**Background**

A maker of small drives sells from a catalogue to builders of conveyors, feeders and adjusting spindles. These customers need a compact right-angle worm gear motor that bolts to their existing frames and runs from the simple voltage/frequency inverters they already own. Those inverters take no position feedback. They stop and hold the load themselves.

**Goals**

- 400 W from three phases, 390 V at 100 Hz, in both directions.
- Size 40 gearing (40 mm between motor and output axes), 20 to 1.
- Output of 140 rpm and 20 N m, with peaks of 40 N m. IEC 60034-1 tolerances apply.
- A radial load of 400 N at the middle of the shaft end.
- Continuous duty on a metal frame. Intermittent duty is acceptable on a mount that takes no heat.
- 20,000 running hours between bearing renewals.
- A winding temperature signal for the inverter.

**Constraints**

- Volume: 4,000 a year. A mid-priced product, where cost counts but long service counts too.
- Indoors, up to 40 °C, in lint and cardboard dust; IP54.
- No more than 310 mm along the motor axis, 240 mm along the output axis and 160 mm the third way, including the shaft end and electrical connector but not the customer's cable plug.
- No more than 9 kg, so that one fitter can hold it in place.
- Shaft end 15 mm in diameter and 50 mm long, with a 5 mm parallel key.
- Frames have M6 bolts at 63 x 55 mm, the 55 mm along the output axis. The output axis lies 54 mm from a side mounting face or 51 mm from an end mounting face.
- The customer's cable has a six-pole M23 power plug.
- The maker builds motors and gearboxes. It has no worm hob or thread grinder, and pours only one general-purpose aluminium alloy.

The designer's answer:

**What the 20 N m does to the worm**

I start at the output. A four-pole motor at 100 Hz turns at a little under 3,000 rpm, so 20 to 1 lands near 140 rpm. At 2,800 rpm, 400 W is 1.36 N m. With an estimated 75 % efficiency the output is 1.36 × 20 × 0.75 = 20.4 N m, so there is little to spare.

With 40 mm centres I choose pitch diameters of 20 and 60 mm. A single-start worm with a 20-tooth wheel needs module 3 and leaves a worm core of 20 − 7.2 = 12.8 mm. Two starts and 40 teeth at module 1.5 leave 16.4 mm, so I take those. The lead angle is 8.5°, which doesn't lock, and the inverter has to hold the load.

The worm's thrust is 2 × 20 / 0.060 = 667 N, and twice that at peak. It reverses with direction. The forces across the worm are 243 N separating and 136 N tangential, together about 280 N.

A separate worm shaft needs a coupling and a thrust bearing of its own, about 30 + 14 mm of length where a pinned collar takes 20 mm. That makes a 284 mm unit about 308 mm long, almost at the limit, for no gain in torque. So the worm sits directly on the motor shaft, pressed and cross-pinned. Left overhung, it would be 63.5 mm from the middle of the front bearing. Even as a 16 mm bar clamped there, it bends 280 × 63.5³ / (3 × 206,000 × 3,217) = 0.036 mm, and 0.07 mm at peak, against 0.11 mm of backlash. An HK 1210 needle bearing therefore carries its tip.

The worm is 16MnCr5, turned, case-hardened and polished, since we can't grind threads. The bronze wheel is bought ready hobbed, as we have no hob that makes its flanks wrap the worm.

**A motor without a draught**

A permanent-magnet motor would be smaller, but on an open-loop inverter a jam can pull it out of step. A cage induction motor just slips. A fan and cowl would add about 40 mm, giving 324 mm, and would clog with lint. I leave the fan out and accept the heat problem.

The stack is 75 mm of 0.5 mm electrical steel, with a 52 mm stator bore and a 0.3 mm air gap. Rated torque needs a rotor surface shear of only 2 × 1.36 / (π × 0.0514² × 0.075) = 4.4 kPa. The winding is harder pressed: 1.23 A in 0.5 mm wire is 6.3 A/mm². I estimate 135 W lost in the motor and 100 W in the gearbox. The shell and the shields' rims offer π × 0.10 × 0.18 = 0.057 m², which at 12 W/m²K and an 80 K rise sheds about 54 W. Of the other 180 W, I expect the gearbox, terminal box and rear shield to shed about 80 W; the last 100 W must pass through the housing into the customer's frame. In a 40 °C room that puts the shell at 120 °C, which burns a hand, so the warning label on the shell carries the hot-surface sign, ISO 7010 W017, and the mounting instructions, still to be written, must call for a guard, set well clear of the shell, wherever people can reach it. The heat test has to show whether the gearbox needs the same.

The stack is shrunk 0.1 mm into a steel shell. Aluminium would outgrow it by 12 × 10⁻⁶ × 94 × 100 = 0.11 mm over 100 K and let go. Steel keeps its grip. A keyway along the shell takes a tab on the stack and a pin in each shield, so all three line up. Four long M4 screws tie the shields together.

Our casting alloy conducts worse than pure aluminium, so the rotor has generous bars of about 29 mm² each. I expect 7.7 % slip.

**Who takes which load**

The front 6304 alone locates the rotor. Shoulders and retaining rings hold both of its races, with shim packs to take up play. The rear 6201 floats on a 75 N wave spring, which could never hold 667 N. A 6204 would fit a shorter motor, but even without the spring's push, at an equivalent load of 0.98 kN, its (12.7 / 0.98)³ gives 2,200 million turns, or about 13,000 hours. For the 6304, with C3 clearance, 0.17 kN across it and the spring adding to the thrust in one direction, I estimate 0.46 × 0.17 + 1.39 × 0.742 = 1.11 kN; (15.9 / 1.11)³ gives 2,940 million turns, or about 17,500 hours. Its wider and deeper boss in the front shield would touch the winding head, so the motor is 3 mm longer than a 6204 would need.

On the output, two 6004 bearings stand 54 mm apart between centres. The 400 N acts 72 mm from the middle of the wheel, so the near bearing sees 400 × 99 / 54 = 733 N, and about 1.1 kN with the mesh forces. At 140 rpm that is roughly 70,000 hours. The C45 shaft is weakest where the 15 mm end has its keyway. Treated as a 12 mm bar, it carries 118 MPa of shear at 40 N m and 47 MPa of bending, about 210 MPa combined, against a yield above 300 MPa. In fatigue, the 14.6 mm undercut at its shoulder sees 33 MPa each of turning bending and reversing rated torsion. Even a notch factor of 3 makes that 3 × √(33² + 3 × 33²) = 198 MPa, against about 250 MPa for C45.

**Castings that open for the wheel**

Sheets, shell and copper already weigh about 2.7 + 1.2 + 0.7 = 4.6 kg. That leaves 4.4 kg for everything else, so housing, covers, shields and terminal box are A380. At 4,000 sets a year I expect their dies to pay, as well as a progressive die for the 600,000 sheets of each kind.

The housing die parts in the plane of the worm, and one slide forms the worm's room from the motor face. The wheel, 64.5 mm across, goes in through a 75 mm side bore. One cover and a blind far wall would save a joint, but would bury the far bearing seat. Two equal covers need only one die, and each bearing gets its shims in its own cover. Each cover also has four tapped M6 bosses on a 68 mm circle. The feet are rails on two faces with open slots, and 8 mm behind each for a nut or socket head.

Output shaft, motor shaft and spacer are turned, and the shafts' seats are ground. A lip seal in the front shield keeps gear oil out of the motor. Another seals the output, a cap closes the unused side, and O-rings seal the gearbox joints.

**Leads that let the lid come off**

Three phase leads and two from a 150 °C thermal switch leave the winding through a grommet. They loop round the terminal box to a latched plug under the lid, so the lid can be lifted and unplugged. Five tails run on into a bought M23 elbow. Phases use contacts 4, 5 and 6, the switch uses 1 and 2, and earth runs unbroken from 3 to its own screw on the shell, which has to be undone before the lid comes right away. No cable crosses a moving joint.

**Building and opening it**

The stator goes into the heated shell: at 180 °C the bore grows about 0.18 mm, enough to clear the 0.1 mm fit. The leads are drawn through the grommet while the rear is still open. Front shield, rotor and worm go in as one group, followed by the rear shield, tie screws and terminal box. Liquid silicone sealant goes on both joints of the shell and under the tie screws' heads. The gearbox, already shimmed and closed, winds down over the worm and takes two M5 screws. It is leak-tested and filled with 80 ml of oil through an M10 plug, which also drains it. Two screws part gearbox from motor for service.

**Check against the brief**

- Power, 20 N m and 40 N m peaks: to be tested; the rated torque hangs on 75 % efficiency, and with less the motor needs a longer stack.
- Ratio and centres: met, 20 to 1 and 40 mm.
- Speed: 3,000 × 0.923 / 20 = 138 rpm by estimate, 1 % under nominal and within the slip tolerance; to be tested.
- Radial load of 400 N: met by the bearing and shaft sums above.
- Continuous duty at 40 °C: to be tested. It depends on a metal frame taking the heat; on an insulating mount I would rate it S3 40 %.
- Bearing life: missed by estimate on basic life, 17,500 of 20,000 hours at the 6304 in its worse direction. It has to give way to a bearing of higher load rating, and the grease's life at this heat has to be worked out. What lubrication and cleanliness make of the basic life is still to be tested.
- Temperature signal: met, by the 150 °C switch on contacts 1 and 2.
- IP54: to be tested. The shields meet the shell metal to metal, and only the liquid sealant closes these joints and the tie screws' holes. That is where I expect trouble; if they leak, the shields need O-ring grooves. With the sealant in place, the earth path from shell to shields has to be measured.
- Size: met, 284 of 310 mm along the motor, 213 of 240 mm along the output and 144 of 160 mm the third way.
- Mass: met by estimate, 7 to 8 kg of the 9 allowed; to be weighed.
- Shaft end, feet and M23 connection: met, 15 x 50 mm with a 5 mm key, M6 slots at 63 x 55 mm on faces 54 and 51 mm from the axis, and six poles.
- Mid-priced: not costed; dies and bought parts have to be priced before release.

design.py (build123d, millimetres) builds the pieces and their assembly, and ends with product, the parts list, where each made piece names the folder of its shop programs. Its other words: bodies: what moves as one, the first standing still; joins: how the copies of a body hold; joints: a tree, each at 0 in the pose drawn; flexible: thin and springy; couples: gears, screws, belts and cables; cables: drawn only; order: each copy with the way it comes from, and how far; show: about six seconds of the product at work; stands: false if it is held, hung or bolted down; mounted: what a wall, door or bench holds; in_place: wound, tied or threaded where it sits; carries: the load of its use; yearly: how many are made in a year; spec: the ratings, loads, sizes and flows of such a product; lead: screwed in along its way; drives: what moves each axis; tools: tool points with their payload. Part 1 of 3:

FILE: design.py
"""Worm gear motor: a size 40 worm gearbox, 20 to 1, on a fanless 400 W three-phase induction motor."""
from functools import cache
from math import acos, atan, atan2, cos, degrees, dist, hypot, pi, radians, sin, sqrt, tan

from build123d import *


# ---- Axes
MOTOR_D = 100
SHELL_Z, SHELL_TOP, MOTOR_TOP = 6, 171, 183
OUTPUT_Z = 233
CENTRES = 40

# ---- Shop allowances and fits
STOCK = 0.5                     # left on die castings where they are machined
DRAFT, CORE_DRAFT = 1, 2.5      # degrees
LEAD_IN = 0.5
PLAY, SHIELD_PLAY = 0.04, 0.08  # off the diameter of a spigot
K6 = 0.01                       # on the diameter of a bearing journal
PRESS, SHRINK = 0.08, 0.1       # on the knurled seat of the rotor, and on the stator
NEEDLE_GRIP = 0.04              # off the needle bearing's seat: a drawn cup takes its size from a light-alloy housing, and is held by nothing else
P9 = 0.02                       # off the width of a shaft's keyway
RELIEF_W, RELIEF_DEPTH = 2, 0.2  # undercut at a ground shoulder
CLEAR = {3: 3.4, 4: 4.5, 5: 5.5}
PITCH = {3: 0.5, 4: 0.7, 5: 0.8, 6: 1, 10: 1}
DRILL_POINT = 140

# ---- Standard parts
MAIN_BORE, MAIN_D, MAIN_W, MAIN_RING = 20, 42, 12, 27      # ball bearing 6004: both output bearings
FRONT_D, FRONT_W, FRONT_RING = 52, 15, 30.4                # ball bearing 6304, of the same bore: it takes the worm's thrust
REAR_BORE, REAR_D, REAR_W, REAR_RING = 12, 32, 10, 18.4    # ball bearing 6201
BALL_D, RACE_DEPTH = 6, 1                                  # the row of balls in each, and the groove that it runs in
NEEDLE_BORE, NEEDLE_D, NEEDLE_W = 12, 16, 10               # drawn cup needle bearing HK 1210, at the worm's tip
SEAL_BORE, SEAL_D, SEAL_W = 17, 30, 6                      # lip seal DIN 3760 and cap; the bearings pass clear over the seals' tracks
SEAL_STOP_D = 27
INPUT_SEAL_D, INPUT_SEAL_W, INPUT_STOP_D = 32, 5, 29       # lip seal in the front shield; the shaft's retaining ring passes its stop when spread
BORE_RING_T, BORE_GROOVE_D, BORE_GROOVE_W = 2, 55, 2.15    # retaining ring DIN 472 52
SHAFT_RING_T, SHAFT_GROOVE_D, SHAFT_GROOVE_W = 1.2, 19, 1.3     # retaining ring DIN 471 20
BORE_RING_LAND, SHAFT_RING_LAND = 4.5, 1.5
SHIM_BORE, FRONT_SHIM_BORE, SHAFT_SHIM_D, SHIM_T, END_PLAY = 30, 42, 26, 0.5, 0.03      # packs of shim rings, picked to measure and drawn at their mean
WAVE_D, WAVE_BORE, WAVE_T, WAVE_ROOM, WAVES = 31, 25, 0.4, 2, 3

# ---- Worm stage
MODULE, STARTS, TEETH, BACKLASH = 1.5, 2, 40, 0.11  # DIN 3975 form ZA: the module is the axial one
PRESSURE_ANGLE = 20
WHEEL_PITCH_D = MODULE * TEETH
WORM_PITCH_D = 2 * CENTRES - WHEEL_PITCH_D
LEAD = pi * MODULE * STARTS
LEAD_ANGLE = degrees(atan(STARTS * MODULE / WORM_PITCH_D))
FLANK_ANGLE = degrees(atan(tan(radians(PRESSURE_ANGLE)) / cos(radians(LEAD_ANGLE))))
WORM_D, WORM_ROOT_D = WORM_PITCH_D + 2 * MODULE, WORM_PITCH_D - 2.4 * MODULE
WORM_THREAD, WORM_NECK_D, WORM_COLLAR_D, WORM_COLLAR = 24, 16, 20, 20
WORM_FOOT, WORM_TIP = -44, 32.5                     # from the middle of the mesh, as are the next two
PIN_Z, NEEDLE_Z = -36, 23
PIN_D, WORM_BORE, WORM_SEAT_L, WORM_BORE_L = 4, 12, 15, 17
HOB_R = WORM_PITCH_D / 2 + 1.25 * MODULE            # the wheel's hob is the worm's twin, longer in the tip by the root clearance
THROAT_R = WORM_PITCH_D / 2 - MODULE
WHEEL_D, WHEEL_W, WHEEL_BORE, WHEEL_CHAMFER = WHEEL_PITCH_D + 3 * MODULE, 16, 22, 1.5
WHEEL_HUB_D, WHEEL_HUB_W, WHEEL_RIM_BORE, WHEEL_WEB = 34, 26, 48, 9
WHEEL_KEY, WHEEL_KEY_L, WHEEL_KEY_SINK, HUB_KEYWAY = 6, 20, 3.5, 2.8    # parallel key DIN 6885 A 6 x 6

# ---- Output shaft, measured from the middle of the wheel
BEARING_X = 21                  # inner face of each output bearing
COLLAR_D, JOURNAL_END = 25, 34
BLIND_END = -JOURNAL_END
STUB_D, STUB_L, STUB_END = 15, 50, 97
STUB_KEY, STUB_KEY_L, STUB_KEY_SINK = 5, 40, 3      # parallel key DIN 6885 A 5 x 5
STUB_KEY_X = STUB_END - STUB_L / 2
END_THREAD, END_THREAD_L = 5, 12.5                  # centre hole DIN 332 D M5

# ---- Gear housing, measured from the output axis
BODY_HALF, RAIL_HALF = 23.5, 32.5
CHAMBER_D = 75
COVER_D, EAR_D = 84, 12
EARS = [(sy * 28, sz * 32) for sy, sz in ((1, 1), (-1, 1), (-1, -1), (1, -1))]
COVER_SCREW, COVER_SCREW_L = 4, 12
FRONT, TOP, RAIL_T, RAIL_W, RAIL_CORNER = -54, 51, 5, 24.5, 2
FOOT_PITCH, FOOT_SPAN, FOOT_SLOT = 63, 55, 6.6      # open slots for M6 bolts, with 8 mm behind each for a washer and a nut or socket head
TOP_FEET_Y = -9
RAIL_GAP = 39
RECESS_Y, RECESS_W, WEB = -45, 19, 3.5
SEAM_W, SEAM_H = 1.6, 0.5       # the bead that the die's parting leaves between the feet
FLANGE_Z, FLANGE_D, FLANGE_T = MOTOR_TOP - OUTPUT_Z, 83, 10
SCALLOP_R, FLANGE_LIP_Y, PEDESTAL_Y = 48.5, 11, 3
TUBE_D, TUBE_TOP, WORM_ROOM_D = 35, 24, 28
CROWN_D, CROWN_TOP = 24, 38                         # round the needle bearing
NEEDLE_SEAT_D = NEEDLE_D - NEEDLE_GRIP              # reamed H7
NEEDLE_DRILL, NEEDLE_RUN_OUT = 15.5, 0.6            # drilled beyond its reamed seat
FILL_AT, FILL_BOSS_D = (21, 45.5, -25), 15.4        # for filling, draining and the leak test
FILL_THREAD, FILL_THREAD_L, FILL_RING_T = 10, 8, 1  # screw plug DIN 908 M10 x 1 on a copper ring
PILOT_D, PILOT_H = 50, 3                            # motor spigot
PILOT_CORD, PILOT_GLAND_D, PILOT_GLAND_H = 1.5, 54.4, 1.15      # O-ring 50 x 1.5
FLANGE_PCD, FLANGE_SCREW, FLANGE_SCREW_L = 65, 5, 20
FLANGE_ANGLES = (11, 169)       # just behind the covers' bosses, where a straight key reaches them
SPOT_D, SPOT_Z = 11, FLANGE_Z + FLANGE_T - 1

# ---- Side cover, measured from its joint face
COVER_T, EAR_H, HUB_D, HUB_H, HUB_EDGE = 5, 6, 48, 17.5, 1
BOSS_PCD, BOSS_W, BOSS_H, BOSS_THREAD, BOSS_THREAD_L, BOSS_SINK_D = 68, 12, 14.5, 6, 10, 7
SPIGOT_L, SPIGOT_BORE = 7, 66
COVER_RING_D, COVER_CORD, COVER_GROOVE_W, COVER_GROOVE_Z = 72, 2, 2.7, -2      # O-ring 72 x 2
SEAT_MOUTH = BEARING_X - BODY_HALF
SEAT_FLOOR = SEAT_MOUTH + MAIN_W + SHIM_T + END_PLAY

# ---- Stator and rotor
SHEET, SHEETS, STACK_Z = 0.5, 150, 55
STACK_L = SHEET * SHEETS
STATOR_D, STATOR_BORE, AIR_GAP = 94, 52, 0.3
INTERLOCK_PCD, INTERLOCK_ANGLE, INTERLOCK_D, INTERLOCK_H, INTERLOCK_GRIP = 85, 22.5, 3, 0.25, 0.02     # half-shears that join the sheets in the die
NOTCH_W, NOTCH_DEPTH = 5, 2.2   # for the tip of the box's upper screw
SLOTS, TOOTH_W, SLOT_MOUTH, SLOT_NECK_R, SLOT_TOP_R, SLOT_FLOOR_R, SLOT_CORNER = 24, 3.3, 2, 26.8, 27.4, 37.5, 1.5
LINER_T, WEDGE_T, WEDGE_LAP, CUFF = 0.25, 0.35, 3, 3        # the wedge is a U whose legs lap the liner
HEAD_D, HEAD_BORE, HEAD_H = 75, 55.4, 22
ROTOR_D, ROTOR_BORE = STATOR_BORE - 2 * AIR_GAP, 18
BARS, SKEW = 22, 360 / SLOTS
BAR_OUTLINE = [(14.5, -0.65, 0.55), (25.1, -2.2, 1.5), (25.1, 2.2, 1.5), (14.5, 0.65, 0.55)]      # leaves parallel teeth
END_RING_D, END_RING_BORE, END_RING_H = 50.6, 27, 5.5
RIM_W, RIM_H = 4.5, 13          # a rim on each end ring, which is cut back in balancing
SKIM = 0.1                      # turned off the rotor's radius once the cage is cast
TIE, TIE_L, TIE_PCD, TIE_ANGLE, TIE_HEAD_D, TIE_SINK = 4, 170, 86, 45, 8, 4.4      # 3.5 clear of the taped winding heads

# ---- Shell, shields and motor shaft, inside
SHELL_L = SHELL_TOP - SHELL_Z
SHELL_BORE, SHELL_MOUTH_D, SHIELD_SPIGOT = 93, 94.5, 6      # a steel shell grows as the stack does, and keeps its grip when hot
KEYWAY_W, KEYWAY_R = 3.2, 48.2  # along the shell, opposite the box: it clocks the stack by a tab and each shield by a pin
KEY_W, KEY_R, KEY_PIN_L = 3, 48, 6
SHIELD_WALL, RIB = 3.5, 3
FRONT_H = MOTOR_TOP - SHELL_TOP
FRONT_BEARING_Z, REAR_BEARING_Z = 162, 8
SHAFT_COLLAR_D, SHAFT_NECK_D = 26, 16
SHAFT_SHOULDER_D = 27           # behind the front bearing; the collar is thinner, to clear the cage's end ring
WORM_Z = OUTPUT_Z + WORM_FOOT
SHAFT_Z, SHAFT_TOP = REAR_BEARING_Z - 1, WORM_Z + WORM_SEAT_L

# ---- Terminal box, measured from the shell's surface at the middle of the box
BOX_Z, BOX_W, BOX_CORNER, BOX_WALL = 45, 59, 3.5, 2.5
LIP_W, LIP_T = 64, 1.6
LID_W, LID_T, LID_CORNER, LID_H, LID_BEVEL = 60, 6, 4, 17, 1
LID_PITCH, LID_SCREW, LID_SCREW_L = 45, 4, 12
GASKET_T, GASKET_GAP = 2, 1.55  # free and squeezed
STOP_D, STOP_HOLE_D, SEAT_W = 6.4, 6.8, 53      # the lid and the box seat on metal
LOCK_WASHER_T = 0.5
BOX_SCREW, BOX_SCREW_L, BOX_SCREW_PITCH, BOX_PAD_H = 4, 10, 43, 5.1
WINDOW_W, WINDOW_L = 16, 31
LEAD_HOLE_Y, LEAD_HOLE_D, GROMMET_BORE = -8, 10, 7.5
EARTH_Y, EARTH_SCREW, EARTH_SPOT_D, EARTH_SPOT, LUG_T = 6, 4, 10, 0.3, 0.8
SWITCH_D, SWITCH_H = 9, 4

# ---- Keyed connector under the lid, in the frame of the box
SOCKET_X, SOCKET_MOUTH, SOCKET_W, SOCKET_L, SOCKET_H, SOCKET_WALL, SOCKET_PITCH = 16.5, -4, 14, 14, 10, 0.8, 4.2
SOCKET_HOLES = [(5.7, -8), (5.7, 0.5)]
NOSE_L, GRIP_L, LATCH_W, LATCH_BARB = 8, 7, 4, 0.6

# ---- M23 elbow receptacle, measured from the lid's face
PLUG_Y, PLUG_FLANGE, PLUG_FLANGE_T, PLUG_PITCH, PLUG_SCREW, PLUG_SCREW_L = 15.5, 28, 3, 22.6, 3, 6
PLUG_D, PLUG_L, PLUG_BORE, PLUG_HOLE_D = 27, 43, 18, 20
NECK_AT, NECK_L, NECK_THREAD = 27.5, 42, 23
SWIVEL_AT, CATCH_AT, CATCH_L, CATCH_W = 5, 11.5, 6, 6.5     # the seam of the swivel, and the recess of its catch on each side
INSERT_D, INSERT_L, CONTACT_PCD, CONTACT_L = 21, 24, 11, 27
SHROUD_D, SHROUD_L = 16.8, 11   # the insert's rear end, which shrouds each crimp barrel
PLUG_RING_D, PLUG_CORD, INSERT_BEAD = 21, 1.5, 0.4

# ---- Labels: width round the shell, height, height of the middle
LABEL_T, LABEL_CORNER = 0.2, 1.5
RATING_LABEL, WARNING_LABEL = (57, 33, 149.5), (52, 31, 93)

ON_BASE = (Align.CENTER, Align.CENTER, Align.MIN)
HANGING = (Align.CENTER, Align.CENTER, Align.MAX)


def polar(radius, angle):
    return radius * cos(radians(angle)), radius * sin(radians(angle))


def square(pitch):
    return [(sx * pitch / 2, sy * pitch / 2) for sx, sy in ((1, 1), (-1, 1), (-1, -1), (1, -1))]


def lean(depth, angle=DRAFT):
    return depth * tan(radians(angle))


TIE_ANGLES = [TIE_ANGLE + 90 * k for k in range(4)]
TIES = [polar(TIE_PCD / 2, a) for a in TIE_ANGLES]
INTERLOCKS = [polar(INTERLOCK_PCD / 2, INTERLOCK_ANGLE + 90 * k) for k in range(4)]
FLANGE_HOLES = [polar(FLANGE_PCD / 2, a) for a in FLANGE_ANGLES]
BOSSES = [polar(BOSS_PCD / 2, 90 * k) for k in range(4)]
CONTACTS = [polar(CONTACT_PCD / 2, 60 * k) for k in range(6)]


def chamfered(points):
    """A contour in which each point that has a third number is broken by that much."""
    out = []
    for k, (a, b, *size) in enumerate(points):
        for other in (points[k - 1], points[(k + 1) % len(points)]) if size else [None]:
            share = size[0] / dist((a, b), other[:2]) if other else 0
            out.append((a + (other[0] - a) * share, b + (other[1] - b) * share) if other else (a, b))
    return out


def outline(points, plane=Plane.XY):
    """A closed sketch in which each point that has a third number is rounded with that radius."""
    with BuildSketch(plane) as sketch:
        corners = [p[:2] for p in points]
        anticlockwise = sum(a[0] * b[1] - b[0] * a[1] for a, b in zip(corners, corners[1:] + corners[:1])) > 0
        Polygon(*(corners if anticlockwise else corners[::-1]), align=None)
        for a, b, *radius in points:
            if radius:
                fillet(sketch.vertices().sort_by_distance((a, b, 0))[0], radius[0])
    return sketch.sketch


def section(points):
    """The half section (radius, z) of a turned shape, with its chamfers."""
    return outline(chamfered(points), Plane.XZ)


def band(d0, d1, z0, z1):
    """The half section of a plain ring or groove."""
    return section([(d0 / 2, z0), (d1 / 2, z0), (d1 / 2, z1), (d0 / 2, z1)])


def tap_depths(thread, reach):
    """Depth of thread and of drilled hole for a screw that reaches so far in."""
    return reach + 1.6 * PITCH[thread], reach + 3.6 * PITCH[thread]


@cache
def tapped_hole(thread, reach):
    """A blind tapped hole below z = 0, as a cutter."""
    tapped, drilled = tap_depths(thread, reach)
    core = (thread - PITCH[thread]) / 2
    with BuildPart() as hole:
        revolve(section([(0, 1), (thread / 2, 1), (thread / 2, -tapped), (core, -tapped), (core, -drilled),
                         (0, -drilled - core / tan(radians(DRILL_POINT / 2)))]), Axis.Z)
    return hole.part


def cover_outline(plane, grow=0):
    """The round cover with its four ears."""
    with BuildSketch(plane) as sketch:
        Circle(COVER_D / 2 + grow)
        with Locations(*[Pos(x, y) * Rot(Z=degrees(atan2(-y, -x))) for x, y in EARS]):
            Circle(EAR_D / 2 + grow)
        fillet([v for v in sketch.vertices() if abs(v.Y) > 1 and abs(hypot(v.X, v.Y) - COVER_D / 2 - grow) < 0.01], 2)
    return sketch.sketch


# ================================================================ Gearbox

RAIL_EDGE = RAIL_GAP / 2
FRONT_SLOTS = [-FOOT_PITCH / 2, FOOT_PITCH / 2]
TOP_SLOTS = [TOP_FEET_Y + s for s in FRONT_SLOTS]
RAIL_STOCK = STOCK + lean(RAIL_HALF)
COVER_SCREW_REACH = COVER_SCREW_L - EAR_H
FILL = Plane(origin=FILL_AT, x_dir=(0, 1, 0), z_dir=(1, 0, 0))
FILL_DEPTH = 14.5
PEDESTAL_POCKET = [(9, -44, 1), (22.5, -44, 2.5), (22.5, -33, 1.2), (15, -37.9, 10), (9, -39.8, 1)]


@cache
def housing_slide_core():
    """What the die's slide forms from below: the worm's room, the needle bearing's seat, the motor recess and the pockets in the flange."""
    foot, roof, room, crown = FLANGE_Z - STOCK, NEEDLE_Z - 6, WORM_ROOM_D / 2, NEEDLE_D / 2 - STOCK
    recess, pilot = FLANGE_Z + PILOT_H, PILOT_D / 2 - STOCK
    with BuildPart() as core:
        revolve(outline([(0, foot), (pilot, foot), (pilot - lean(PILOT_H, 5), recess), (room + 3, recess), (room, recess + 4),
                         (room - lean(roof - recess), roof, 2), (crown, NEEDLE_Z - 0.5, 0.8), (crown - 0.4, CROWN_TOP - WEB, 1), (0, CROWN_TOP - WEB)], Plane.XZ), Axis.Z)
        with BuildSketch(Plane.XY.offset(foot)):
            with Locations(*[Rot(Z=a - 90) * Pos(0, 33.7) for a in (39, 73, 107, 141)]):
                RectangleRounded(14.5, 7.5, 3)
            with Locations(*[Rot(Z=a - 90) * Pos(0, 33.7) for a in (-12, 192)]):
                RectangleRounded(11, 7.5, 3)
            with Locations(*FLANGE_HOLES):
                Circle(CLEAR[FLANGE_SCREW] / 2 - STOCK)
        extrude(amount=FLANGE_T - WEB, taper=CORE_DRAFT)
        with Locations(*[(*polar(20.2, a), recess - 1) for a in (-40, -140)]):
            Cone(2.4, 1.9, 7, align=ON_BASE)
    return core.part.moved(Location((0, CENTRES, 0)))


def inside_corners(face):
    """The sharp corners of a face in the XY plane round which there is more metal than air."""
    return [v for v in face.vertices() if sum(face.is_inside(Vector(v) + Vector(polar(0.1, 5 + 20 * k))) for k in range(18)) > 10]


def facing(wire, way):
    """The face inside a wire, turned to +x or -x."""
    face = Face(wire)
    return face if face.normal_at().X * way > 0 else -face


def rail_sections():
    """The three rails of the feet, with their stock; the middle one runs round the corner."""
    face, back, top, under = FRONT - RAIL_STOCK, FRONT + RAIL_T, TOP + RAIL_STOCK, TOP - RAIL_T
    low, near, far = -RAIL_EDGE - RAIL_W, TOP_FEET_Y - RAIL_EDGE, TOP_FEET_Y + RAIL_EDGE
    return [[(face, low), (back, low), (back, -RAIL_EDGE), (face, -RAIL_EDGE)],
            [(face, RAIL_EDGE), (back, RAIL_EDGE), (back, under), (near, under), (near, top), (face, top)],
            [(far, under), (far + RAIL_W, under), (far + RAIL_W, top), (far, top)]]


def body_section():
    """The wheel chamber, its screw bosses and pedestal, and the webs that carry the feet, on the parting."""
    back, under, near, far = FRONT + RAIL_T, TOP - RAIL_T, TOP_FEET_Y - RAIL_EDGE, TOP_FEET_Y + RAIL_EDGE
    post, foot = far + RAIL_W - 3, FLANGE_Z - 2
    front_web = [(RECESS_Y, RECESS_W / 2), (back - 1, RAIL_EDGE), (back - 1, RAIL_EDGE + 8.5), (RECESS_Y + WEB + 1.5, RECESS_W / 2 - 3)]
    webs = [[*front_web, *[(y, -z) for y, z in front_web[::-1]]],
            [(near, under), (near, under + 1), (near - 7, under + 1), (-21, 33), (-15, 33)],
            [(far, under), (far, under + 1), (far + 5.5, under + 1), (7, 38), (2.5, 38)],
            [(post - WEB, under + 1), (post, under + 1), (post, 33), (post - WEB, 33)],
            [(PEDESTAL_Y, foot), (EARS[3][0] + 3, foot), (EARS[3][0] + 3, EARS[3][1]), (PEDESTAL_Y, EARS[3][1])]]
    shapes = [cover_outline(Plane.XY, lean(BODY_HALF)), *[outline(points) for points in webs + rail_sections()]]
    with BuildSketch(Plane.YZ) as sketch:
        add(shapes)
        fillet(inside_corners(sketch.face()), 1.2)
    return sketch.sketch.face()


@cache
def housing_casting():
    """The gear housing as it leaves the die, which parts in the plane of the worm."""
    back, under, near, far = FRONT + RAIL_T, TOP - RAIL_T, TOP_FEET_Y - RAIL_EDGE, TOP_FEET_Y + RAIL_EDGE
    foot, deck, web_half, post = FLANGE_Z - STOCK, FLANGE_Z + FLANGE_T, BODY_HALF - STOCK, far + RAIL_W - 3
    ribs = [[(back - 1, RAIL_EDGE + 3), (-36, 15), (-22, 34), (near - 3, under + 2), (back - 1, under + 2)],
            [(back - 1, -RAIL_EDGE - 3), (RECESS_Y + 2, -9), (-36, -9), (-24, -37), (back - 1, 1.5 - RAIL_EDGE - RAIL_W)],
            [(post - 2, under + 0.5), (post, under + 0.5), (CENTRES + 6, CROWN_TOP - 2), (post - 2, CROWN_TOP - 2)]]
    on_worm, worm_axis = Plane.XZ.offset(-CENTRES), Axis((0, CENTRES, 0), (0, 0, 1))
    body = body_section()
    with BuildPart() as casting:
        # one half: feet, body, raised cover face, and the ribs on the parting
        for rail in rail_sections():
            extrude(outline(rail, Plane.YZ), RAIL_HALF, taper=DRAFT)
        fillet([e for e in casting.edges() if e.center().X > RAIL_HALF - 0.01 and e.length < RAIL_T + 1], RAIL_CORNER)
        with BuildPart():
            extrude(facing(body.outer_wire(), 1), web_half, taper=DRAFT)
            for pocket in body.inner_wires():
                extrude(Pos(X=web_half) * facing(pocket, -1), web_half - WEB / 2, taper=DRAFT, mode=Mode.SUBTRACT)
        extrude(cover_outline(Plane.YZ.offset(web_half - 1), -0.1), 1 + 2 * STOCK)
        for rib in ribs:
            extrude(outline(rib, Plane.YZ), WEB / 2, taper=CORE_DRAFT)
        seam = [(back - 3, RAIL_EDGE + 0.3), (back - 1, RAIL_EDGE - 2 * SEAM_H), (RECESS_Y - SEAM_H, RECESS_W / 2 - 0.1)]
        seam += [(y, -z) for y, z in seam[::-1]]
        extrude(outline([*seam, (back - 1, -RAIL_EDGE - 1), (RECESS_Y + 2, -RECESS_W / 2), (RECESS_Y + 2, RECESS_W / 2), (back - 1, RAIL_EDGE + 1)], Plane.YZ), SEAM_W / 2)
        with Locations(Plane.YZ):
            Cone(CHAMBER_D / 2 - STOCK - lean(BODY_HALF + 1), CHAMBER_D / 2 - STOCK, BODY_HALF + 1, align=ON_BASE, mode=Mode.SUBTRACT)
        mirror(about=Plane.YZ)
        # motor flange, scalloped to clear the covers
        with BuildPart():
            with BuildSketch(Plane.YZ):
                with Locations((FLANGE_LIP_Y, deck)):
                    Rectangle(FLANGE_D, 2 * FLANGE_T, align=(Align.MIN, Align.MAX))
                Circle(SCALLOP_R, mode=Mode.SUBTRACT)
            extrude(amount=FLANGE_D / 2 + 1, taper=DRAFT)
            mirror(about=Plane.YZ)
            revolve(outline([(0, foot - 1), (FLANGE_D / 2, foot - 1), (FLANGE_D / 2 - 0.5, deck + 0.1, 2.5), (0, deck + 0.1)], on_worm), worm_axis, mode=Mode.INTERSECT)
        # tube round the worm, with the boss of the oil plug
        with BuildPart():
            revolve(outline([(0, deck - 2), (TUBE_D / 2 + 3, deck - 2), (TUBE_D / 2 + 3, deck), (TUBE_D / 2, deck + 4, 4), (TUBE_D / 2 - 0.5, TUBE_TOP - 5.5, 4),
                             (CROWN_D / 2 + 0.2, TUBE_TOP, 2), (CROWN_D / 2, CROWN_TOP, 4.5), (0, CROWN_TOP)], on_worm), worm_axis)
            with Locations(FILL.offset(STOCK)):
                Cone(FILL_BOSS_D / 2 + 0.4, FILL_BOSS_D / 2, FILL_DEPTH, align=HANGING)
                Cone(FILL_THREAD / 2 - 1.6, FILL_THREAD / 2 - 1, FILL_DEPTH, align=HANGING, mode=Mode.SUBTRACT)
            Cylinder(CHAMBER_D / 2 + 1, 2 * BODY_HALF, rotation=(0, 90, 0), mode=Mode.SUBTRACT)
        split(bisect_by=Plane.XY.offset(foot), keep=Keep.TOP)
        add(housing_slide_core(), mode=Mode.SUBTRACT)
        # cores in the screw bosses and in the pedestal, behind the covers
        with BuildPart(mode=Mode.SUBTRACT):
            with BuildSketch(Plane.YZ.offset(BODY_HALF + 1)):
                add(outline(PEDESTAL_POCKET))
            extrude(amount=WEB / 2 - BODY_HALF - 1, taper=1.5 * DRAFT)
            with Locations(Plane.YZ):
                with Locations(*EARS[:3]):
                    Cone(1.35, 1.6, BODY_HALF + 1, align=ON_BASE)
                with Locations((*EARS[3], WORM_ROOM_D / 2 - 1)):     # this one stops short of the oil round the worm
                    Cone(1.35, 1.6, BODY_HALF + 2 - WORM_ROOM_D / 2, align=ON_BASE)
            mirror(about=Plane.YZ)
    return casting.part


def make_gear_housing():
    with BuildPart() as housing:
        add(housing_casting())
        # faces of the feet and their bolt slots
        split(bisect_by=Plane.XZ.offset(-FRONT), keep=Keep.BOTTOM)
        split(bisect_by=Plane.XY.offset(TOP), keep=Keep.BOTTOM)
        for plane, slots in ((Plane.XZ.offset(-FRONT), FRONT_SLOTS), (Plane.XY.offset(TOP), TOP_SLOTS)):
            with BuildSketch(plane):
                with Locations(*[(side * (FOOT_SPAN / 2 + 5), at) for side in (1, -1) for at in slots]):
                    SlotCenterToCenter(10, FOOT_SLOT)
            extrude(amount=-RAIL_T - 1, mode=Mode.SUBTRACT)
        # cover faces, chamber bore and screw holes
        for side in (1, -1):
            joint = Plane(origin=(side * BODY_HALF, 0, 0), x_dir=(0, side, 0), z_dir=(side, 0, 0))
            extrude(cover_outline(joint, 0.1), 2 * STOCK, mode=Mode.SUBTRACT)
            with Locations(joint):
                Cylinder(CHAMBER_D / 2, BODY_HALF, align=HANGING, mode=Mode.SUBTRACT)
                Cone(CHAMBER_D / 2, CHAMBER_D / 2 + 1, 1, align=HANGING, mode=Mode.SUBTRACT)
                with Locations(*EARS):
                    add(tapped_hole(COVER_SCREW, COVER_SCREW_REACH), mode=Mode.SUBTRACT)
        # motor face, recess, O-ring gland and screw holes
        split(bisect_by=Plane.XY.offset(FLANGE_Z), keep=Keep.TOP)
        with Locations((0, CENTRES, FLANGE_Z)):
            Cylinder(PILOT_D / 2, PILOT_H + STOCK, align=ON_BASE, mode=Mode.SUBTRACT)
            Cylinder(PILOT_GLAND_D / 2, PILOT_GLAND_H, align=ON_BASE, mode=Mode.SUBTRACT)
        with Locations((0, CENTRES, SPOT_Z)):
            with Locations(*FLANGE_HOLES):
                Cylinder(CLEAR[FLANGE_SCREW] / 2, FLANGE_T, align=HANGING, mode=Mode.SUBTRACT)
                Cylinder(SPOT_D / 2, 2, align=ON_BASE, mode=Mode.SUBTRACT)
        # seat of the needle bearing, in line with the recess; the cast funnel leads into it
        with Locations((0, CENTRES, NEEDLE_Z + NEEDLE_W)):
            Cylinder(NEEDLE_SEAT_D / 2, 2 * NEEDLE_W, align=HANGING, mode=Mode.SUBTRACT)
            Cylinder(NEEDLE_DRILL / 2, NEEDLE_RUN_OUT, align=ON_BASE, mode=Mode.SUBTRACT)
        # seat and thread of the oil plug
        with Locations(FILL):
            Cylinder(FILL_BOSS_D / 2 + 0.3, 2 * STOCK, align=ON_BASE, mode=Mode.SUBTRACT)
            Cylinder(FILL_THREAD / 2, FILL_DEPTH, align=HANGING, mode=Mode.SUBTRACT)
    return housing.part


COVER_SPIGOT_R = (CHAMBER_D - PLAY) / 2
COVER_PILOT = [(COVER_SPIGOT_R - 1, -SPIGOT_L), (COVER_SPIGOT_R, -SPIGOT_L + 1), (COVER_SPIGOT_R, 0), (COVER_D / 2 + EAR_D, 0)]
COVER_SEAT = [(MAIN_D / 2 + 2 * LEAD_IN, SEAT_MOUTH - LEAD_IN), (MAIN_D / 2, SEAT_MOUTH + LEAD_IN), (MAIN_D / 2, SEAT_FLOOR), (SEAL_STOP_D / 2 - 1, SEAT_FLOOR)]
COVER_HUB = [(HUB_D / 2 - HUB_EDGE, HUB_H), (HUB_D / 2, HUB_H - HUB_EDGE), (HUB_D / 2, BOSS_H), (COVER_D / 2, BOSS_H)]
COVER_SEAL_SEAT = [(SEAL_D / 2 + LEAD_IN, HUB_H), (SEAL_D / 2, HUB_H - LEAD_IN), (SEAL_D / 2, HUB_H - SEAL_W), (SEAL_STOP_D / 2, HUB_H - SEAL_W), (SEAL_STOP_D / 2, SEAT_FLOOR - 1)]
COUNTERSINK_D, COUNTERSUNK_HEAD_D, RIB_CORE_R = 8.6, 8.4, 26.5      # head of an ISO 7046 M4
COVER_CORE_TOP = HUB_H - SEAL_W + STOCK


@cache
def cover_casting():
    """The side cover as it leaves the die, which parts at the joint face."""
    hub, seat, spigot = HUB_D / 2 + STOCK, MAIN_D / 2 - STOCK, CHAMBER_D / 2 + STOCK
    with BuildPart() as casting:
        extrude(cover_outline(Plane.XY.offset(-STOCK)), COVER_T + STOCK, taper=2 * DRAFT)
        fillet(casting.faces().sort_by(Axis.Z)[-1].edges(), 0.7)
        # hub with four bosses on broad ribs
        with BuildSketch(Plane.XY.offset(COVER_T)) as star:
            Circle(hub + 0.2)
            SlotCenterToCenter(BOSS_PCD, BOSS_W)
            SlotCenterToCenter(BOSS_PCD, BOSS_W, rotation=90)
            fillet([v for v in star.vertices() if hypot(v.X, v.Y) < hub + 1], 1.5)
        extrude(amount=BOSS_H + STOCK - COVER_T, taper=1.5 * DRAFT)
        fillet([e for e in casting.edges() if abs(e.center().Z - COVER_T) < 0.01 and hypot(*tuple(e @ 0.5)[:2]) < BOSS_PCD / 2 + BOSS_W / 2 + 0.1], 1)
        with Locations((0, 0, BOSS_H)):
            Cone(hub - 0.1, hub - 0.2, HUB_H + STOCK - BOSS_H, align=ON_BASE)
        # raised seats of the four screws
        with BuildPart(mode=Mode.PRIVATE) as ear:
            revolve(outline([(0, -STOCK), (EAR_D / 2 + 0.1, -STOCK), (EAR_D / 2 + 0.1 - lean(EAR_H + STOCK, 2 * DRAFT), EAR_H, 0.7), (0, EAR_H)], Plane.XZ), Axis.Z)
        with Locations(*EARS):
            add(ear.part)
        # spigot and bearing boss
        revolve(outline([(0, 1), (spigot + 1, 1), (spigot + 1, -STOCK), (spigot + 0.2, -STOCK, 0.7), (spigot, -SPIGOT_L - STOCK), (SPIGOT_BORE / 2 + 0.4, -SPIGOT_L - STOCK),
                         (SPIGOT_BORE / 2, -STOCK - 0.1, 1), (HUB_D / 2, -STOCK - 0.1, 1), (HUB_D / 2 - 0.2, SEAT_MOUTH), (0, SEAT_MOUTH)], Plane.XZ), Axis.Z)
        revolve(outline([(0, SEAT_MOUTH), (seat, SEAT_MOUTH), (seat - 0.4, SEAT_FLOOR - STOCK, 1), (SEAL_STOP_D / 2 - STOCK, SEAT_FLOOR - STOCK),
                         (SEAL_STOP_D / 2 - STOCK - 0.1, COVER_CORE_TOP), (SEAL_D / 2 - STOCK - 0.3, COVER_CORE_TOP), (SEAL_D / 2 - STOCK, HUB_H + 1), (0, HUB_H + 1)], Plane.XZ),
                Axis.Z, mode=Mode.SUBTRACT)
        # the ribs are cored from inside and the bosses from outside
        with Locations((0, 0, SEAT_MOUTH)):
            with PolarLocations(RIB_CORE_R, 4):
                Cone(3, 2.4, BOSS_H - 2.5 - SEAT_MOUTH, align=ON_BASE, mode=Mode.SUBTRACT)
        with Locations(*[(x, y, BOSS_H + STOCK) for x, y in BOSSES]):
            Cone(1.7, 2.2, BOSS_THREAD_L + 1, align=HANGING, mode=Mode.SUBTRACT)
    return casting.part


def make_side_cover():
    with BuildPart() as cover:
        add(cover_casting())
        below, above = -SPIGOT_L - 2, HUB_H + 2
        revolve(section([(SPIGOT_BORE / 2 - 1, -SPIGOT_L), *COVER_PILOT, (COVER_PILOT[-1][0], below), (SPIGOT_BORE / 2 - 1, below)]), Axis.Z, mode=Mode.SUBTRACT)
        revolve(band(COVER_RING_D, COVER_D, COVER_GROOVE_Z, COVER_GROOVE_Z - COVER_GROOVE_W), Axis.Z, mode=Mode.SUBTRACT)
        revolve(section([(0, SEAT_MOUTH - LEAD_IN), *COVER_SEAT, (0, SEAT_FLOOR)]), Axis.Z, mode=Mode.SUBTRACT)
        revolve(section([(0, above), (0, SEAT_FLOOR - 1), *COVER_SEAL_SEAT[::-1], *COVER_HUB, (COVER_D / 2, above)]), Axis.Z, mode=Mode.SUBTRACT)
        with Locations(*[(x, y, EAR_H) for x, y in EARS]):
            CounterSinkHole(CLEAR[COVER_SCREW] / 2, COUNTERSINK_D / 2, counter_sink_angle=90)
        with Locations(*[(x, y, BOSS_H) for x, y in BOSSES]):
            add(tapped_hole(BOSS_THREAD, BOSS_THREAD_L - 1), mode=Mode.SUBTRACT)
            Cone(0, BOSS_SINK_D / 2, BOSS_SINK_D / 2, align=HANGING, mode=Mode.SUBTRACT)
    return cover.part


CENTRE_D, END_SINK_D = 4, 7.5
CENTRE_DEPTH = CENTRE_D / 2 / tan(radians(30))
WORM_JOURNAL_R = (NEEDLE_BORE - K6) / 2
WORM_SHOULDER = WORM_THREAD / 2 + (WORM_D - WORM_NECK_D) / 2
WORM_HEAD = [(0, WORM_TIP), (WORM_JOURNAL_R, WORM_TIP, 0.8), (WORM_JOURNAL_R, WORM_SHOULDER), (WORM_NECK_D / 2, WORM_SHOULDER), (WORM_D / 2, WORM_THREAD / 2), (WORM_D / 2, -WORM_THREAD / 2)]
WORM_NECK = [(WORM_NECK_D / 2, -WORM_SHOULDER), (WORM_NECK_D / 2, WORM_FOOT + WORM_COLLAR + 2), (WORM_COLLAR_D / 2, WORM_FOOT + WORM_COLLAR)]
WORM_FLOOR = WORM_FOOT + WORM_BORE_L


def worm_gap(radius):
    """Axial width of the worm's groove at that radius."""
    return pi * MODULE / 2 + BACKLASH + 2 * (radius - WORM_PITCH_D / 2) * tan(radians(FLANK_ANGLE))


def make_worm():
    # Two right-hand starts on a solid core, between the collar that is pinned to the motor shaft and the needle bearing's journal.
    # After hardening, bore and journal are ground and the flanks polished to Ra 0.4 in place of thread grinding
    root, rim, bore = WORM_ROOT_D / 2, WORM_D / 2 + 0.5, WORM_BORE / 2
    with BuildPart() as turn:
        gap = section([(root, -worm_gap(root) / 2), (rim, -worm_gap(rim) / 2), (rim, worm_gap(rim) / 2), (root, worm_gap(root) / 2)])
        sweep(gap, Edge.make_helix(LEAD, LEAD, WORM_PITCH_D / 2), is_frenet=True)
    with BuildPart() as worm:
        revolve(section([*WORM_HEAD, WORM_NECK[0], (WORM_NECK_D / 2, WORM_NECK[1][1]), (0, WORM_NECK[1][1])]), Axis.Z)
        for k in range(-2 * STARTS - 1, 2 * STARTS):
            with Locations((0, 0, k * LEAD / STARTS)):
                add(turn.part, mode=Mode.SUBTRACT)
        revolve(section([(0, WORM_NECK[1][1]), *WORM_NECK[1:], (WORM_COLLAR_D / 2, WORM_FOOT, 0.3), (bore, WORM_FOOT, LEAD_IN), (bore, WORM_FLOOR),
                         (0, WORM_FLOOR + bore / tan(radians(DRILL_POINT / 2)))]), Axis.Z)
        revolve(band(2 * (WORM_JOURNAL_R - RELIEF_DEPTH), NEEDLE_BORE + 1, WORM_SHOULDER, WORM_SHOULDER + RELIEF_W), Axis.Z, mode=Mode.SUBTRACT)
        with Locations((0, 0, WORM_TIP)):
            Cone(0, CENTRE_D / 2, CENTRE_DEPTH, align=HANGING, mode=Mode.SUBTRACT)
        with Locations((0, 0, PIN_Z)):
            Cylinder(PIN_D / 2, WORM_D, rotation=(0, 90, 0), mode=Mode.SUBTRACT)
    return worm.part


def wheel_root(z):
    """Radius of the gaps' floor at that distance from the middle of the wheel."""
    return CENTRES - sqrt(HOB_R ** 2 - z ** 2)


def wheel_flank(z, radius, side):
    """The angle to which the hob opens a gap on that side, as hob and wheel roll on each other."""
    reach, angles = acos(min(wheel_root(z) / radius, 1)), []
    for roll in (reach * k / 100 for k in range(-100, 101)):
        depth = CENTRES - radius * cos(roll)
        thread = pi * MODULE - worm_gap(hypot(z, depth)) + BACKLASH
        travel = radius * sin(roll) - LEAD * atan2(z, depth) / (2 * pi) - side * thread / 2
        angles.append(side * (roll - travel / (WHEEL_PITCH_D / 2)))
    return side * degrees(max(angles))


def wheel_gap(z):
    """The section of a gap at that distance from the middle of the wheel."""
    root, rim = wheel_root(z), WHEEL_D / 2 + 0.3
    radii = [root + (rim - root) * k / 7 for k in range(8)]
    with BuildSketch(Plane.XY.offset(z)) as gap:
        with BuildLine():
            left, right = [Spline(*[polar(r, wheel_flank(z, max(r, root + 0.05), side)) for r in radii]) for side in (1, -1)]
            Line(left @ 0, right @ 0)
            Line(left @ 1, right @ 1)
        make_face()
    return gap.sketch


def make_worm_wheel():
    # Throat and flanks wrap the worm over the whole face, so that each tooth bears along a line.
    # Only a worm hob fed radially cuts such gaps, and the shop has none: it is a stock wheel of this centre distance
    sections = [wheel_gap((WHEEL_W + 0.4) * k / 12) for k in range(-6, 7)]
    half = [(WHEEL_BORE / 2, WHEEL_HUB_W / 2, LEAD_IN), (WHEEL_HUB_D / 2, WHEEL_HUB_W / 2, LEAD_IN), (WHEEL_HUB_D / 2, WHEEL_WEB / 2, 2), (WHEEL_RIM_BORE / 2, WHEEL_WEB / 2, 2),
            (WHEEL_RIM_BORE / 2, WHEEL_W / 2), (WHEEL_D / 2, WHEEL_W / 2, WHEEL_CHAMFER)]
    with BuildPart() as cutter:
        loft(sections)
    with BuildPart() as wheel:
        revolve(section([*half, *[(r, -z, *c) for r, z, *c in half[::-1]]]), Axis.Z)
        Torus(CENTRES, THROAT_R, mode=Mode.SUBTRACT)
        with PolarLocations(0, TEETH, start_angle=180 / TEETH):
            add(cutter.part, mode=Mode.SUBTRACT)
        Box(WHEEL_BORE / 2 + HUB_KEYWAY, WHEEL_KEY, WHEEL_HUB_W, align=(Align.MIN, Align.CENTER, Align.CENTER), mode=Mode.SUBTRACT)
    return wheel.part


JOURNAL_R, TRACK_R = (MAIN_BORE + K6) / 2, SEAL_BORE / 2
WHEEL_SEAT_R = (WHEEL_BORE + 2 * K6) / 2
OUTPUT_BLIND = [(0, BLIND_END), (JOURNAL_R, BLIND_END, 0.8), (JOURNAL_R, 0.5 - WHEEL_HUB_W / 2), (WHEEL_SEAT_R, 0.5 - WHEEL_HUB_W / 2, LEAD_IN),
                (WHEEL_SEAT_R, WHEEL_HUB_W / 2), (COLLAR_D / 2, WHEEL_HUB_W / 2), (COLLAR_D / 2, BEARING_X - 2)]
OUTPUT_STUB = [(0, STUB_END), (STUB_D / 2, STUB_END, 1), (STUB_D / 2, STUB_END - STUB_L), (TRACK_R - 0.5, STUB_END - STUB_L), (TRACK_R, STUB_END - STUB_L - 1.5),
               (TRACK_R, JOURNAL_END), (JOURNAL_R, JOURNAL_END, LEAD_IN), (JOURNAL_R, BEARING_X), (COLLAR_D / 2, BEARING_X), (COLLAR_D / 2, BEARING_X - 2)]
OUTPUT_RELIEFS = [(2 * WHEEL_SEAT_R, WHEEL_HUB_W / 2 - RELIEF_W), (2 * JOURNAL_R, 0.5 - WHEEL_HUB_W / 2 - RELIEF_W), (2 * JOURNAL_R, BEARING_X), (STUB_D, STUB_END - STUB_L)]
KEYWAYS = [(0, WHEEL_KEY - P9, WHEEL_KEY_L, WHEEL_BORE / 2 - WHEEL_KEY_SINK), (STUB_KEY_X, STUB_KEY - P9, STUB_KEY_L, STUB_D / 2 - STUB_KEY_SINK)]


def make_output_shaft():
    with BuildPart() as shaft:
        revolve(section([*OUTPUT_BLIND[:-1], *OUTPUT_STUB[-2::-1]]), Axis.Z)
        for d, z in OUTPUT_RELIEFS:
            revolve(band(d - 2 * RELIEF_DEPTH, d + 1, z, z + RELIEF_W), Axis.Z, mode=Mode.SUBTRACT)
        for z, width, length, floor in KEYWAYS:
            with BuildSketch(Plane.YZ.offset(floor)):
                with Locations((0, z)):
                    SlotOverall(length, width, rotation=90)
            extrude(amount=width, mode=Mode.SUBTRACT)
        with Locations((0, 0, BLIND_END)):
            Cone(CENTRE_D / 2, 0, CENTRE_DEPTH, align=ON_BASE, mode=Mode.SUBTRACT)
        with Locations((0, 0, STUB_END)):
            add(tapped_hole(END_THREAD, END_THREAD_L), mode=Mode.SUBTRACT)
            Cone(0, END_SINK_D / 2, CENTRE_DEPTH * END_SINK_D / CENTRE_D, align=HANGING, mode=Mode.SUBTRACT)
    return shaft.part


SPACER_L, SPACER_BORE = BEARING_X - WHEEL_HUB_W / 2, MAIN_BORE + 0.2


def make_spacer():
    with BuildPart() as spacer:
        revolve(section([(SPACER_BORE / 2, 0, 0.3), (COLLAR_D / 2 + 0.5, 0), (COLLAR_D / 2 + 0.5, SPACER_L), (SPACER_BORE / 2, SPACER_L, 0.3)]), Axis.Z)
    return spacer.part


# ================================================================ Motor

STACK_FOOT = STACK_Z - SHELL_Z
STACK_TOP = STACK_FOOT + STACK_L
SHELL_INSIDE = [(SHELL_MOUTH_D / 2 + LEAD_IN, SHELL_L), (SHELL_MOUTH_D / 2, SHELL_L - LEAD_IN), (SHELL_MOUTH_D / 2, STACK_TOP + 3), (STATOR_D / 2, STACK_TOP + 1),
                (STATOR_D / 2, STACK_FOOT), (SHELL_BORE / 2, STACK_FOOT), (SHELL_BORE / 2, LEAD_IN), (SHELL_BORE / 2 + LEAD_IN, 0)]
BOX_SCREWS = [-BOX_SCREW_PITCH / 2, BOX_SCREW_PITCH / 2]


def on_box(z):
    """The frame of the terminal box at height z: its z points away from the shell, its y up."""
    return Plane(origin=(-MOTOR_D / 2, 0, z), x_dir=(0, -1, 0), z_dir=(-1, 0, 0))


def make_motor_shell():
    with BuildPart() as shell:
        revolve(section([*SHELL_INSIDE, (MOTOR_D / 2, 0), (MOTOR_D / 2, SHELL_L)]), Axis.Z)
        Box(KEYWAY_R, KEYWAY_W, SHELL_L, align=(Align.MIN, Align.CENTER, Align.MIN), mode=Mode.SUBTRACT)
        # holes under the terminal box
        with Locations(on_box(BOX_Z - SHELL_Z)):
            with Locations(*[(0, y) for y in BOX_SCREWS]):
                Hole(BOX_SCREW / 2, 10)
            with Locations((0, LEAD_HOLE_Y)):
                Hole(LEAD_HOLE_D / 2, 10)
            with Locations((0, EARTH_Y)):
                CounterBoreHole(EARTH_SCREW / 2, EARTH_SPOT_D / 2, EARTH_SPOT, 10)
    return shell.part


FRONT_SEAT_FLOOR = FRONT_BEARING_Z + FRONT_W - SHELL_TOP
FRONT_GROOVE_Z = FRONT_BEARING_Z - SHIM_T - BORE_RING_T - SHELL_TOP     # the wall that takes the worm's thrust
FRONT_BOSS_END = FRONT_GROOVE_Z - BORE_RING_LAND
RING_ROOM_D, RING_ROOM_H = 33, 2.2      # round the shaft's shim and ring
FRONT_SEAL_Z = FRONT_H + PILOT_H - INPUT_SEAL_W
PILOT_CORE = (18.6, 22.5)               # radii of the groove that is cored between seal and pilot
FRONT_OUTSIDE = [(0, FRONT_H + PILOT_H), ((PILOT_D - PLAY) / 2, FRONT_H + PILOT_H, LEAD_IN), ((PILOT_D - PLAY) / 2, FRONT_H), (MOTOR_D / 2, FRONT_H, 1), (MOTOR_D / 2, -1)]
FRONT_SEAL_SEAT = [(INPUT_SEAL_D / 2 + LEAD_IN, FRONT_H + PILOT_H), (INPUT_SEAL_D / 2, FRONT_H + PILOT_H - LEAD_IN), (INPUT_SEAL_D / 2, FRONT_SEAL_Z), (INPUT_STOP_D / 2, FRONT_SEAL_Z),
                   (INPUT_STOP_D / 2, FRONT_SEAT_FLOOR - 1)]
FRONT_PILOT = [((SHELL_MOUTH_D - SHIELD_PLAY) / 2 - LEAD_IN, -SHIELD_SPIGOT), ((SHELL_MOUTH_D - SHIELD_PLAY) / 2, LEAD_IN - SHIELD_SPIGOT), ((SHELL_MOUTH_D - SHIELD_PLAY) / 2, 0), (MOTOR_D / 2 + 1, 0)]
FRONT_SEAT = [(FRONT_D / 2 + 2 * LEAD_IN, FRONT_BOSS_END - LEAD_IN), (FRONT_D / 2, FRONT_BOSS_END + LEAD_IN), (FRONT_D / 2, FRONT_SEAT_FLOOR), (RING_ROOM_D / 2, FRONT_SEAT_FLOOR),
              (RING_ROOM_D / 2, FRONT_SEAT_FLOOR + RING_ROOM_H), (INPUT_STOP_D / 2 - 1, FRONT_SEAT_FLOOR + RING_ROOM_H)]
TIE_REACH = TIE_SINK + TIE_L - SHELL_TOP + SHIELD_SPIGOT
FLANGE_SCREW_REACH = FLANGE_SCREW_L - (SPOT_Z - FLANGE_Z) - 1
KEY_BOSS = (TIE_PCD / 2 - 0.5, 0, 6.4, 6)
KEY_FLOOR_R, FRONT_KEY_Z, REAR_KEY_Z = KEY_R - KEY_PIN_L, -SHIELD_SPIGOT / 2, SHELL_Z + SHIELD_SPIGOT / 2


def key_hole(z):
    """The radial hole for a shield's pin, as a cutter."""
    with BuildPart() as hole:
        revolve(outline([(KEY_FLOOR_R - KEY_W / 2 / tan(radians(DRILL_POINT / 2)), z), (KEY_FLOOR_R, z + KEY_W / 2), (KEY_R, z + KEY_W / 2), (KEY_R, z)], Plane.XZ), Axis((0, 0, z), (1, 0, 0)))
    return hole.part


def shield_pockets(inner, outer, ribs, bosses, depth):
    """The cored pockets between a shield's bearing boss, skirt, ribs and screw bosses, from z = 0 up to that depth."""
    with BuildPart() as pockets:
        with BuildSketch():
            Circle(outer)
            Circle(inner, mode=Mode.SUBTRACT)
            for angle in ribs:
                Rectangle(outer + 1, RIB - 0.4, rotation=angle, align=(Align.MIN, Align.CENTER), mode=Mode.SUBTRACT)
            for radius, angle, width, reach in bosses:
                with Locations(Rot(Z=angle) * Pos(radius + reach / 2, 0)):
                    SlotCenterToCenter(abs(reach), width, mode=Mode.SUBTRACT)
            offset(amount=-1.8)
            offset(amount=1.8)
        extrude(amount=depth, taper=1.6 * DRAFT)
        fillet(pockets.edges().group_by(Axis.Z)[-1], 1)
    return pockets.part


@cache
def front_shield_casting():
    """The front shield as it leaves the die, which parts at the shell's joint face."""
    rim, top, roof, pilot = MOTOR_D / 2 + STOCK, FRONT_H + STOCK, FRONT_H - SHIELD_WALL, PILOT_D / 2 + STOCK
    spigot, skirt, boss, seat = SHELL_MOUTH_D / 2 + STOCK, SHELL_MOUTH_D / 2 - RIB, FRONT_D / 2 + SHIELD_WALL, FRONT_D / 2 - STOCK
    seal, stop, (near, far) = INPUT_SEAL_D / 2 - STOCK, INPUT_STOP_D / 2 - STOCK, PILOT_CORE
    bosses = [(TIE_PCD / 2, a, 7.6, 6) for a in TIE_ANGLES] + [(FLANGE_PCD / 2, a, 9, 0.2) for a in FLANGE_ANGLES] + [KEY_BOSS]
    pockets = shield_pockets(boss + 0.6, skirt, (*TIE_ANGLES, *FLANGE_ANGLES, 90, 270), bosses, roof + SHIELD_SPIGOT)
    with BuildPart() as casting:
        revolve(outline([(seal, top + PILOT_H), (near, top + PILOT_H), (near + 0.4, roof + 1, 1), (far - 0.4, roof + 1, 1), (far, top + PILOT_H), (pilot, top + PILOT_H), (pilot + 0.2, top, 0.8),
                         (rim, top, 1), (rim + 0.3, -STOCK), (spigot + 0.2, -STOCK, 0.7), (spigot, -SHIELD_SPIGOT), (boss, -SHIELD_SPIGOT, 0.6),
                         (boss - 0.4, FRONT_BOSS_END, 1.5), (seat, FRONT_BOSS_END), (seat - 0.5, FRONT_SEAT_FLOOR - STOCK, 1), (RING_ROOM_D / 2 - STOCK, FRONT_SEAT_FLOOR - STOCK),
                         (RING_ROOM_D / 2 - STOCK - 0.2, FRONT_SEAT_FLOOR + RING_ROOM_H - STOCK, 0.7), (stop, FRONT_SEAT_FLOOR + RING_ROOM_H - STOCK),
                         (stop - 0.2, FRONT_SEAL_Z + STOCK), (seal - 0.3, FRONT_SEAL_Z + STOCK, 0.7)], Plane.XZ), Axis.Z)
        with Locations((0, 0, -SHIELD_SPIGOT)):
            add(pockets, mode=Mode.SUBTRACT)
        with Locations(*[(x, y, top) for x, y in FLANGE_HOLES]):
            Cone(1.4, 1.8, FLANGE_SCREW_REACH + 1, align=HANGING, mode=Mode.SUBTRACT)
        with Locations(*[(x, y, -SHIELD_SPIGOT) for x, y in TIES]):
            Cone(1.45, 1.2, TIE_REACH - 1, align=ON_BASE, mode=Mode.SUBTRACT)
    return casting.part

def make_front_shield():
    with BuildPart() as shield:
        add(front_shield_casting())
        above, outside = FRONT_H + PILOT_H + 2, MOTOR_D / 2 + 2
        revolve(section([*FRONT_OUTSIDE, (outside, -1), (outside, above), (0, above)]), Axis.Z, mode=Mode.SUBTRACT)
        revolve(section([(0, FRONT_H + PILOT_H), *FRONT_SEAL_SEAT, (0, FRONT_SEAT_FLOOR - 1)]), Axis.Z, mode=Mode.SUBTRACT)
        revolve(section([*FRONT_PILOT, (outside, -SHIELD_SPIGOT)]), Axis.Z, mode=Mode.SUBTRACT)
        revolve(section([(0, FRONT_BOSS_END - LEAD_IN), *FRONT_SEAT, (0, FRONT_SEAT_FLOOR + RING_ROOM_H)]), Axis.Z, mode=Mode.SUBTRACT)
        revolve(band(FRONT_D - 1, BORE_GROOVE_D, FRONT_GROOVE_Z, FRONT_GROOVE_Z + BORE_GROOVE_W), Axis.Z, mode=Mode.SUBTRACT)
        add(key_hole(FRONT_KEY_Z), mode=Mode.SUBTRACT)
        with Locations(*[Location((x, y, -SHIELD_SPIGOT), (180, 0, 0)) for x, y in TIES]):
            add(tapped_hole(TIE, TIE_REACH), mode=Mode.SUBTRACT)
        with Locations(*[(x, y, FRONT_H) for x, y in FLANGE_HOLES]):
            add(tapped_hole(FLANGE_SCREW, FLANGE_SCREW_REACH), mode=Mode.SUBTRACT)
    return shield.part


REAR_SEAT_FLOOR, REAR_BOSS_END = REAR_BEARING_Z - WAVE_ROOM, REAR_BEARING_Z + REAR_W + 1
REAR_OUTSIDE = [(0, 0), (MOTOR_D / 2, 0, 0.8), (MOTOR_D / 2, SHELL_Z + 1)]
REAR_PILOT = [((SHELL_BORE - SHIELD_PLAY) / 2 - LEAD_IN, SHELL_Z + SHIELD_SPIGOT), ((SHELL_BORE - SHIELD_PLAY) / 2, SHELL_Z + SHIELD_SPIGOT - LEAD_IN), ((SHELL_BORE - SHIELD_PLAY) / 2, SHELL_Z), (MOTOR_D / 2 + 1, SHELL_Z)]
REAR_SEAT = [(REAR_D / 2 + 2 * LEAD_IN, REAR_BOSS_END + LEAD_IN), (REAR_D / 2, REAR_BOSS_END - LEAD_IN), (REAR_D / 2, REAR_SEAT_FLOOR), (WAVE_BORE / 2 - 2, REAR_SEAT_FLOOR)]


@cache
def rear_shield_casting():
    """The rear shield as it leaves the die, which parts at the shell's joint face."""
    rim, spigot, skirt = MOTOR_D / 2 + STOCK, SHELL_BORE / 2 + STOCK, SHELL_BORE / 2 - RIB
    top, boss, seat, well = SHELL_Z + SHIELD_SPIGOT, REAR_D / 2 + 3.5, REAR_D / 2 - STOCK, WAVE_BORE / 2 - 1
    pockets = shield_pockets(boss + 1.2, skirt, range(0, 360, 45), [(TIE_PCD / 2, a, TIE_HEAD_D + 4, 6) for a in TIE_ANGLES] + [KEY_BOSS], top - SHIELD_WALL)
    with BuildPart() as casting:
        revolve(outline([(0, -STOCK), (rim, -STOCK), (rim + 0.2, SHELL_Z + STOCK), (spigot + 0.2, SHELL_Z + STOCK, 0.7), (spigot, top), (boss, top, 1),
                         (boss - 0.4, REAR_BOSS_END), (seat, REAR_BOSS_END), (seat - 0.4, REAR_SEAT_FLOOR + STOCK, 1), (well, REAR_SEAT_FLOOR + STOCK),
                         (well - 0.3, SHIELD_WALL, 1), (0, SHIELD_WALL)], Plane.XZ), Axis.Z)
        with Locations(Location((0, 0, top), (180, 0, 0))):
            add(pockets, mode=Mode.SUBTRACT)
        with Locations(*[(x, y, -STOCK) for x, y in TIES]):
            Cone(TIE_HEAD_D / 2 - 0.3, TIE_HEAD_D / 2 - 0.6, TIE_SINK, align=ON_BASE, mode=Mode.SUBTRACT)
    return casting.part


def make_rear_shield():
    with BuildPart() as shield:
        add(rear_shield_casting())
        outside = MOTOR_D / 2 + 2
        revolve(section([*REAR_OUTSIDE, (outside, SHELL_Z + 1), (outside, -2), (0, -2)]), Axis.Z, mode=Mode.SUBTRACT)
        revolve(section([*REAR_PILOT, (outside, SHELL_Z + SHIELD_SPIGOT)]), Axis.Z, mode=Mode.SUBTRACT)
        revolve(section([(0, REAR_BOSS_END + LEAD_IN), *REAR_SEAT, (0, REAR_SEAT_FLOOR)]), Axis.Z, mode=Mode.SUBTRACT)
        with Locations(*[Location((x, y, 0), (180, 0, 0)) for x, y in TIES]):
            CounterBoreHole(CLEAR[TIE] / 2, TIE_HEAD_D / 2, TIE_SINK)
        add(key_hole(REAR_KEY_Z), mode=Mode.SUBTRACT)
    return shield.part


ROTOR_SEAT_R, REAR_JOURNAL_R, WORM_SEAT_R = (ROTOR_BORE + PRESS) / 2, (REAR_BORE + K6) / 2, (WORM_BORE + 2 * K6) / 2
SHAFT_GROOVE_TOP = FRONT_BEARING_Z + FRONT_W + SHIM_T + SHAFT_RING_T
TRACK_Z = SHAFT_GROOVE_TOP + SHAFT_RING_LAND
SHAFT_REAR = [(0, SHAFT_Z), (REAR_JOURNAL_R, SHAFT_Z, 0.8), (REAR_JOURNAL_R, REAR_BEARING_Z + REAR_W), (SHAFT_NECK_D / 2, REAR_BEARING_Z + REAR_W, 0.3), (SHAFT_NECK_D / 2, STACK_Z - 5),
              (ROTOR_SEAT_R, STACK_Z - 1), (ROTOR_SEAT_R, STACK_Z + STACK_L), (SHAFT_COLLAR_D / 2, STACK_Z + STACK_L), (SHAFT_COLLAR_D / 2, STACK_Z + STACK_L + 2)]
SHAFT_FRONT = [(0, SHAFT_TOP), (WORM_SEAT_R, SHAFT_TOP, 0.8), (WORM_SEAT_R, WORM_Z), (TRACK_R - 0.5, WORM_Z), (TRACK_R, WORM_Z - 1.5), (TRACK_R, TRACK_Z),
               (JOURNAL_R, TRACK_Z, 0.3), (JOURNAL_R, FRONT_BEARING_Z), (SHAFT_SHOULDER_D / 2, FRONT_BEARING_Z), (SHAFT_SHOULDER_D / 2, FRONT_BEARING_Z - 5),
               (SHAFT_COLLAR_D / 2, FRONT_BEARING_Z - 5), (SHAFT_COLLAR_D / 2, STACK_Z + STACK_L + 2)]
SHAFT_RELIEFS = [(2 * REAR_JOURNAL_R, REAR_BEARING_Z + REAR_W - RELIEF_W), (2 * JOURNAL_R, FRONT_BEARING_Z), (2 * WORM_SEAT_R, WORM_Z)]
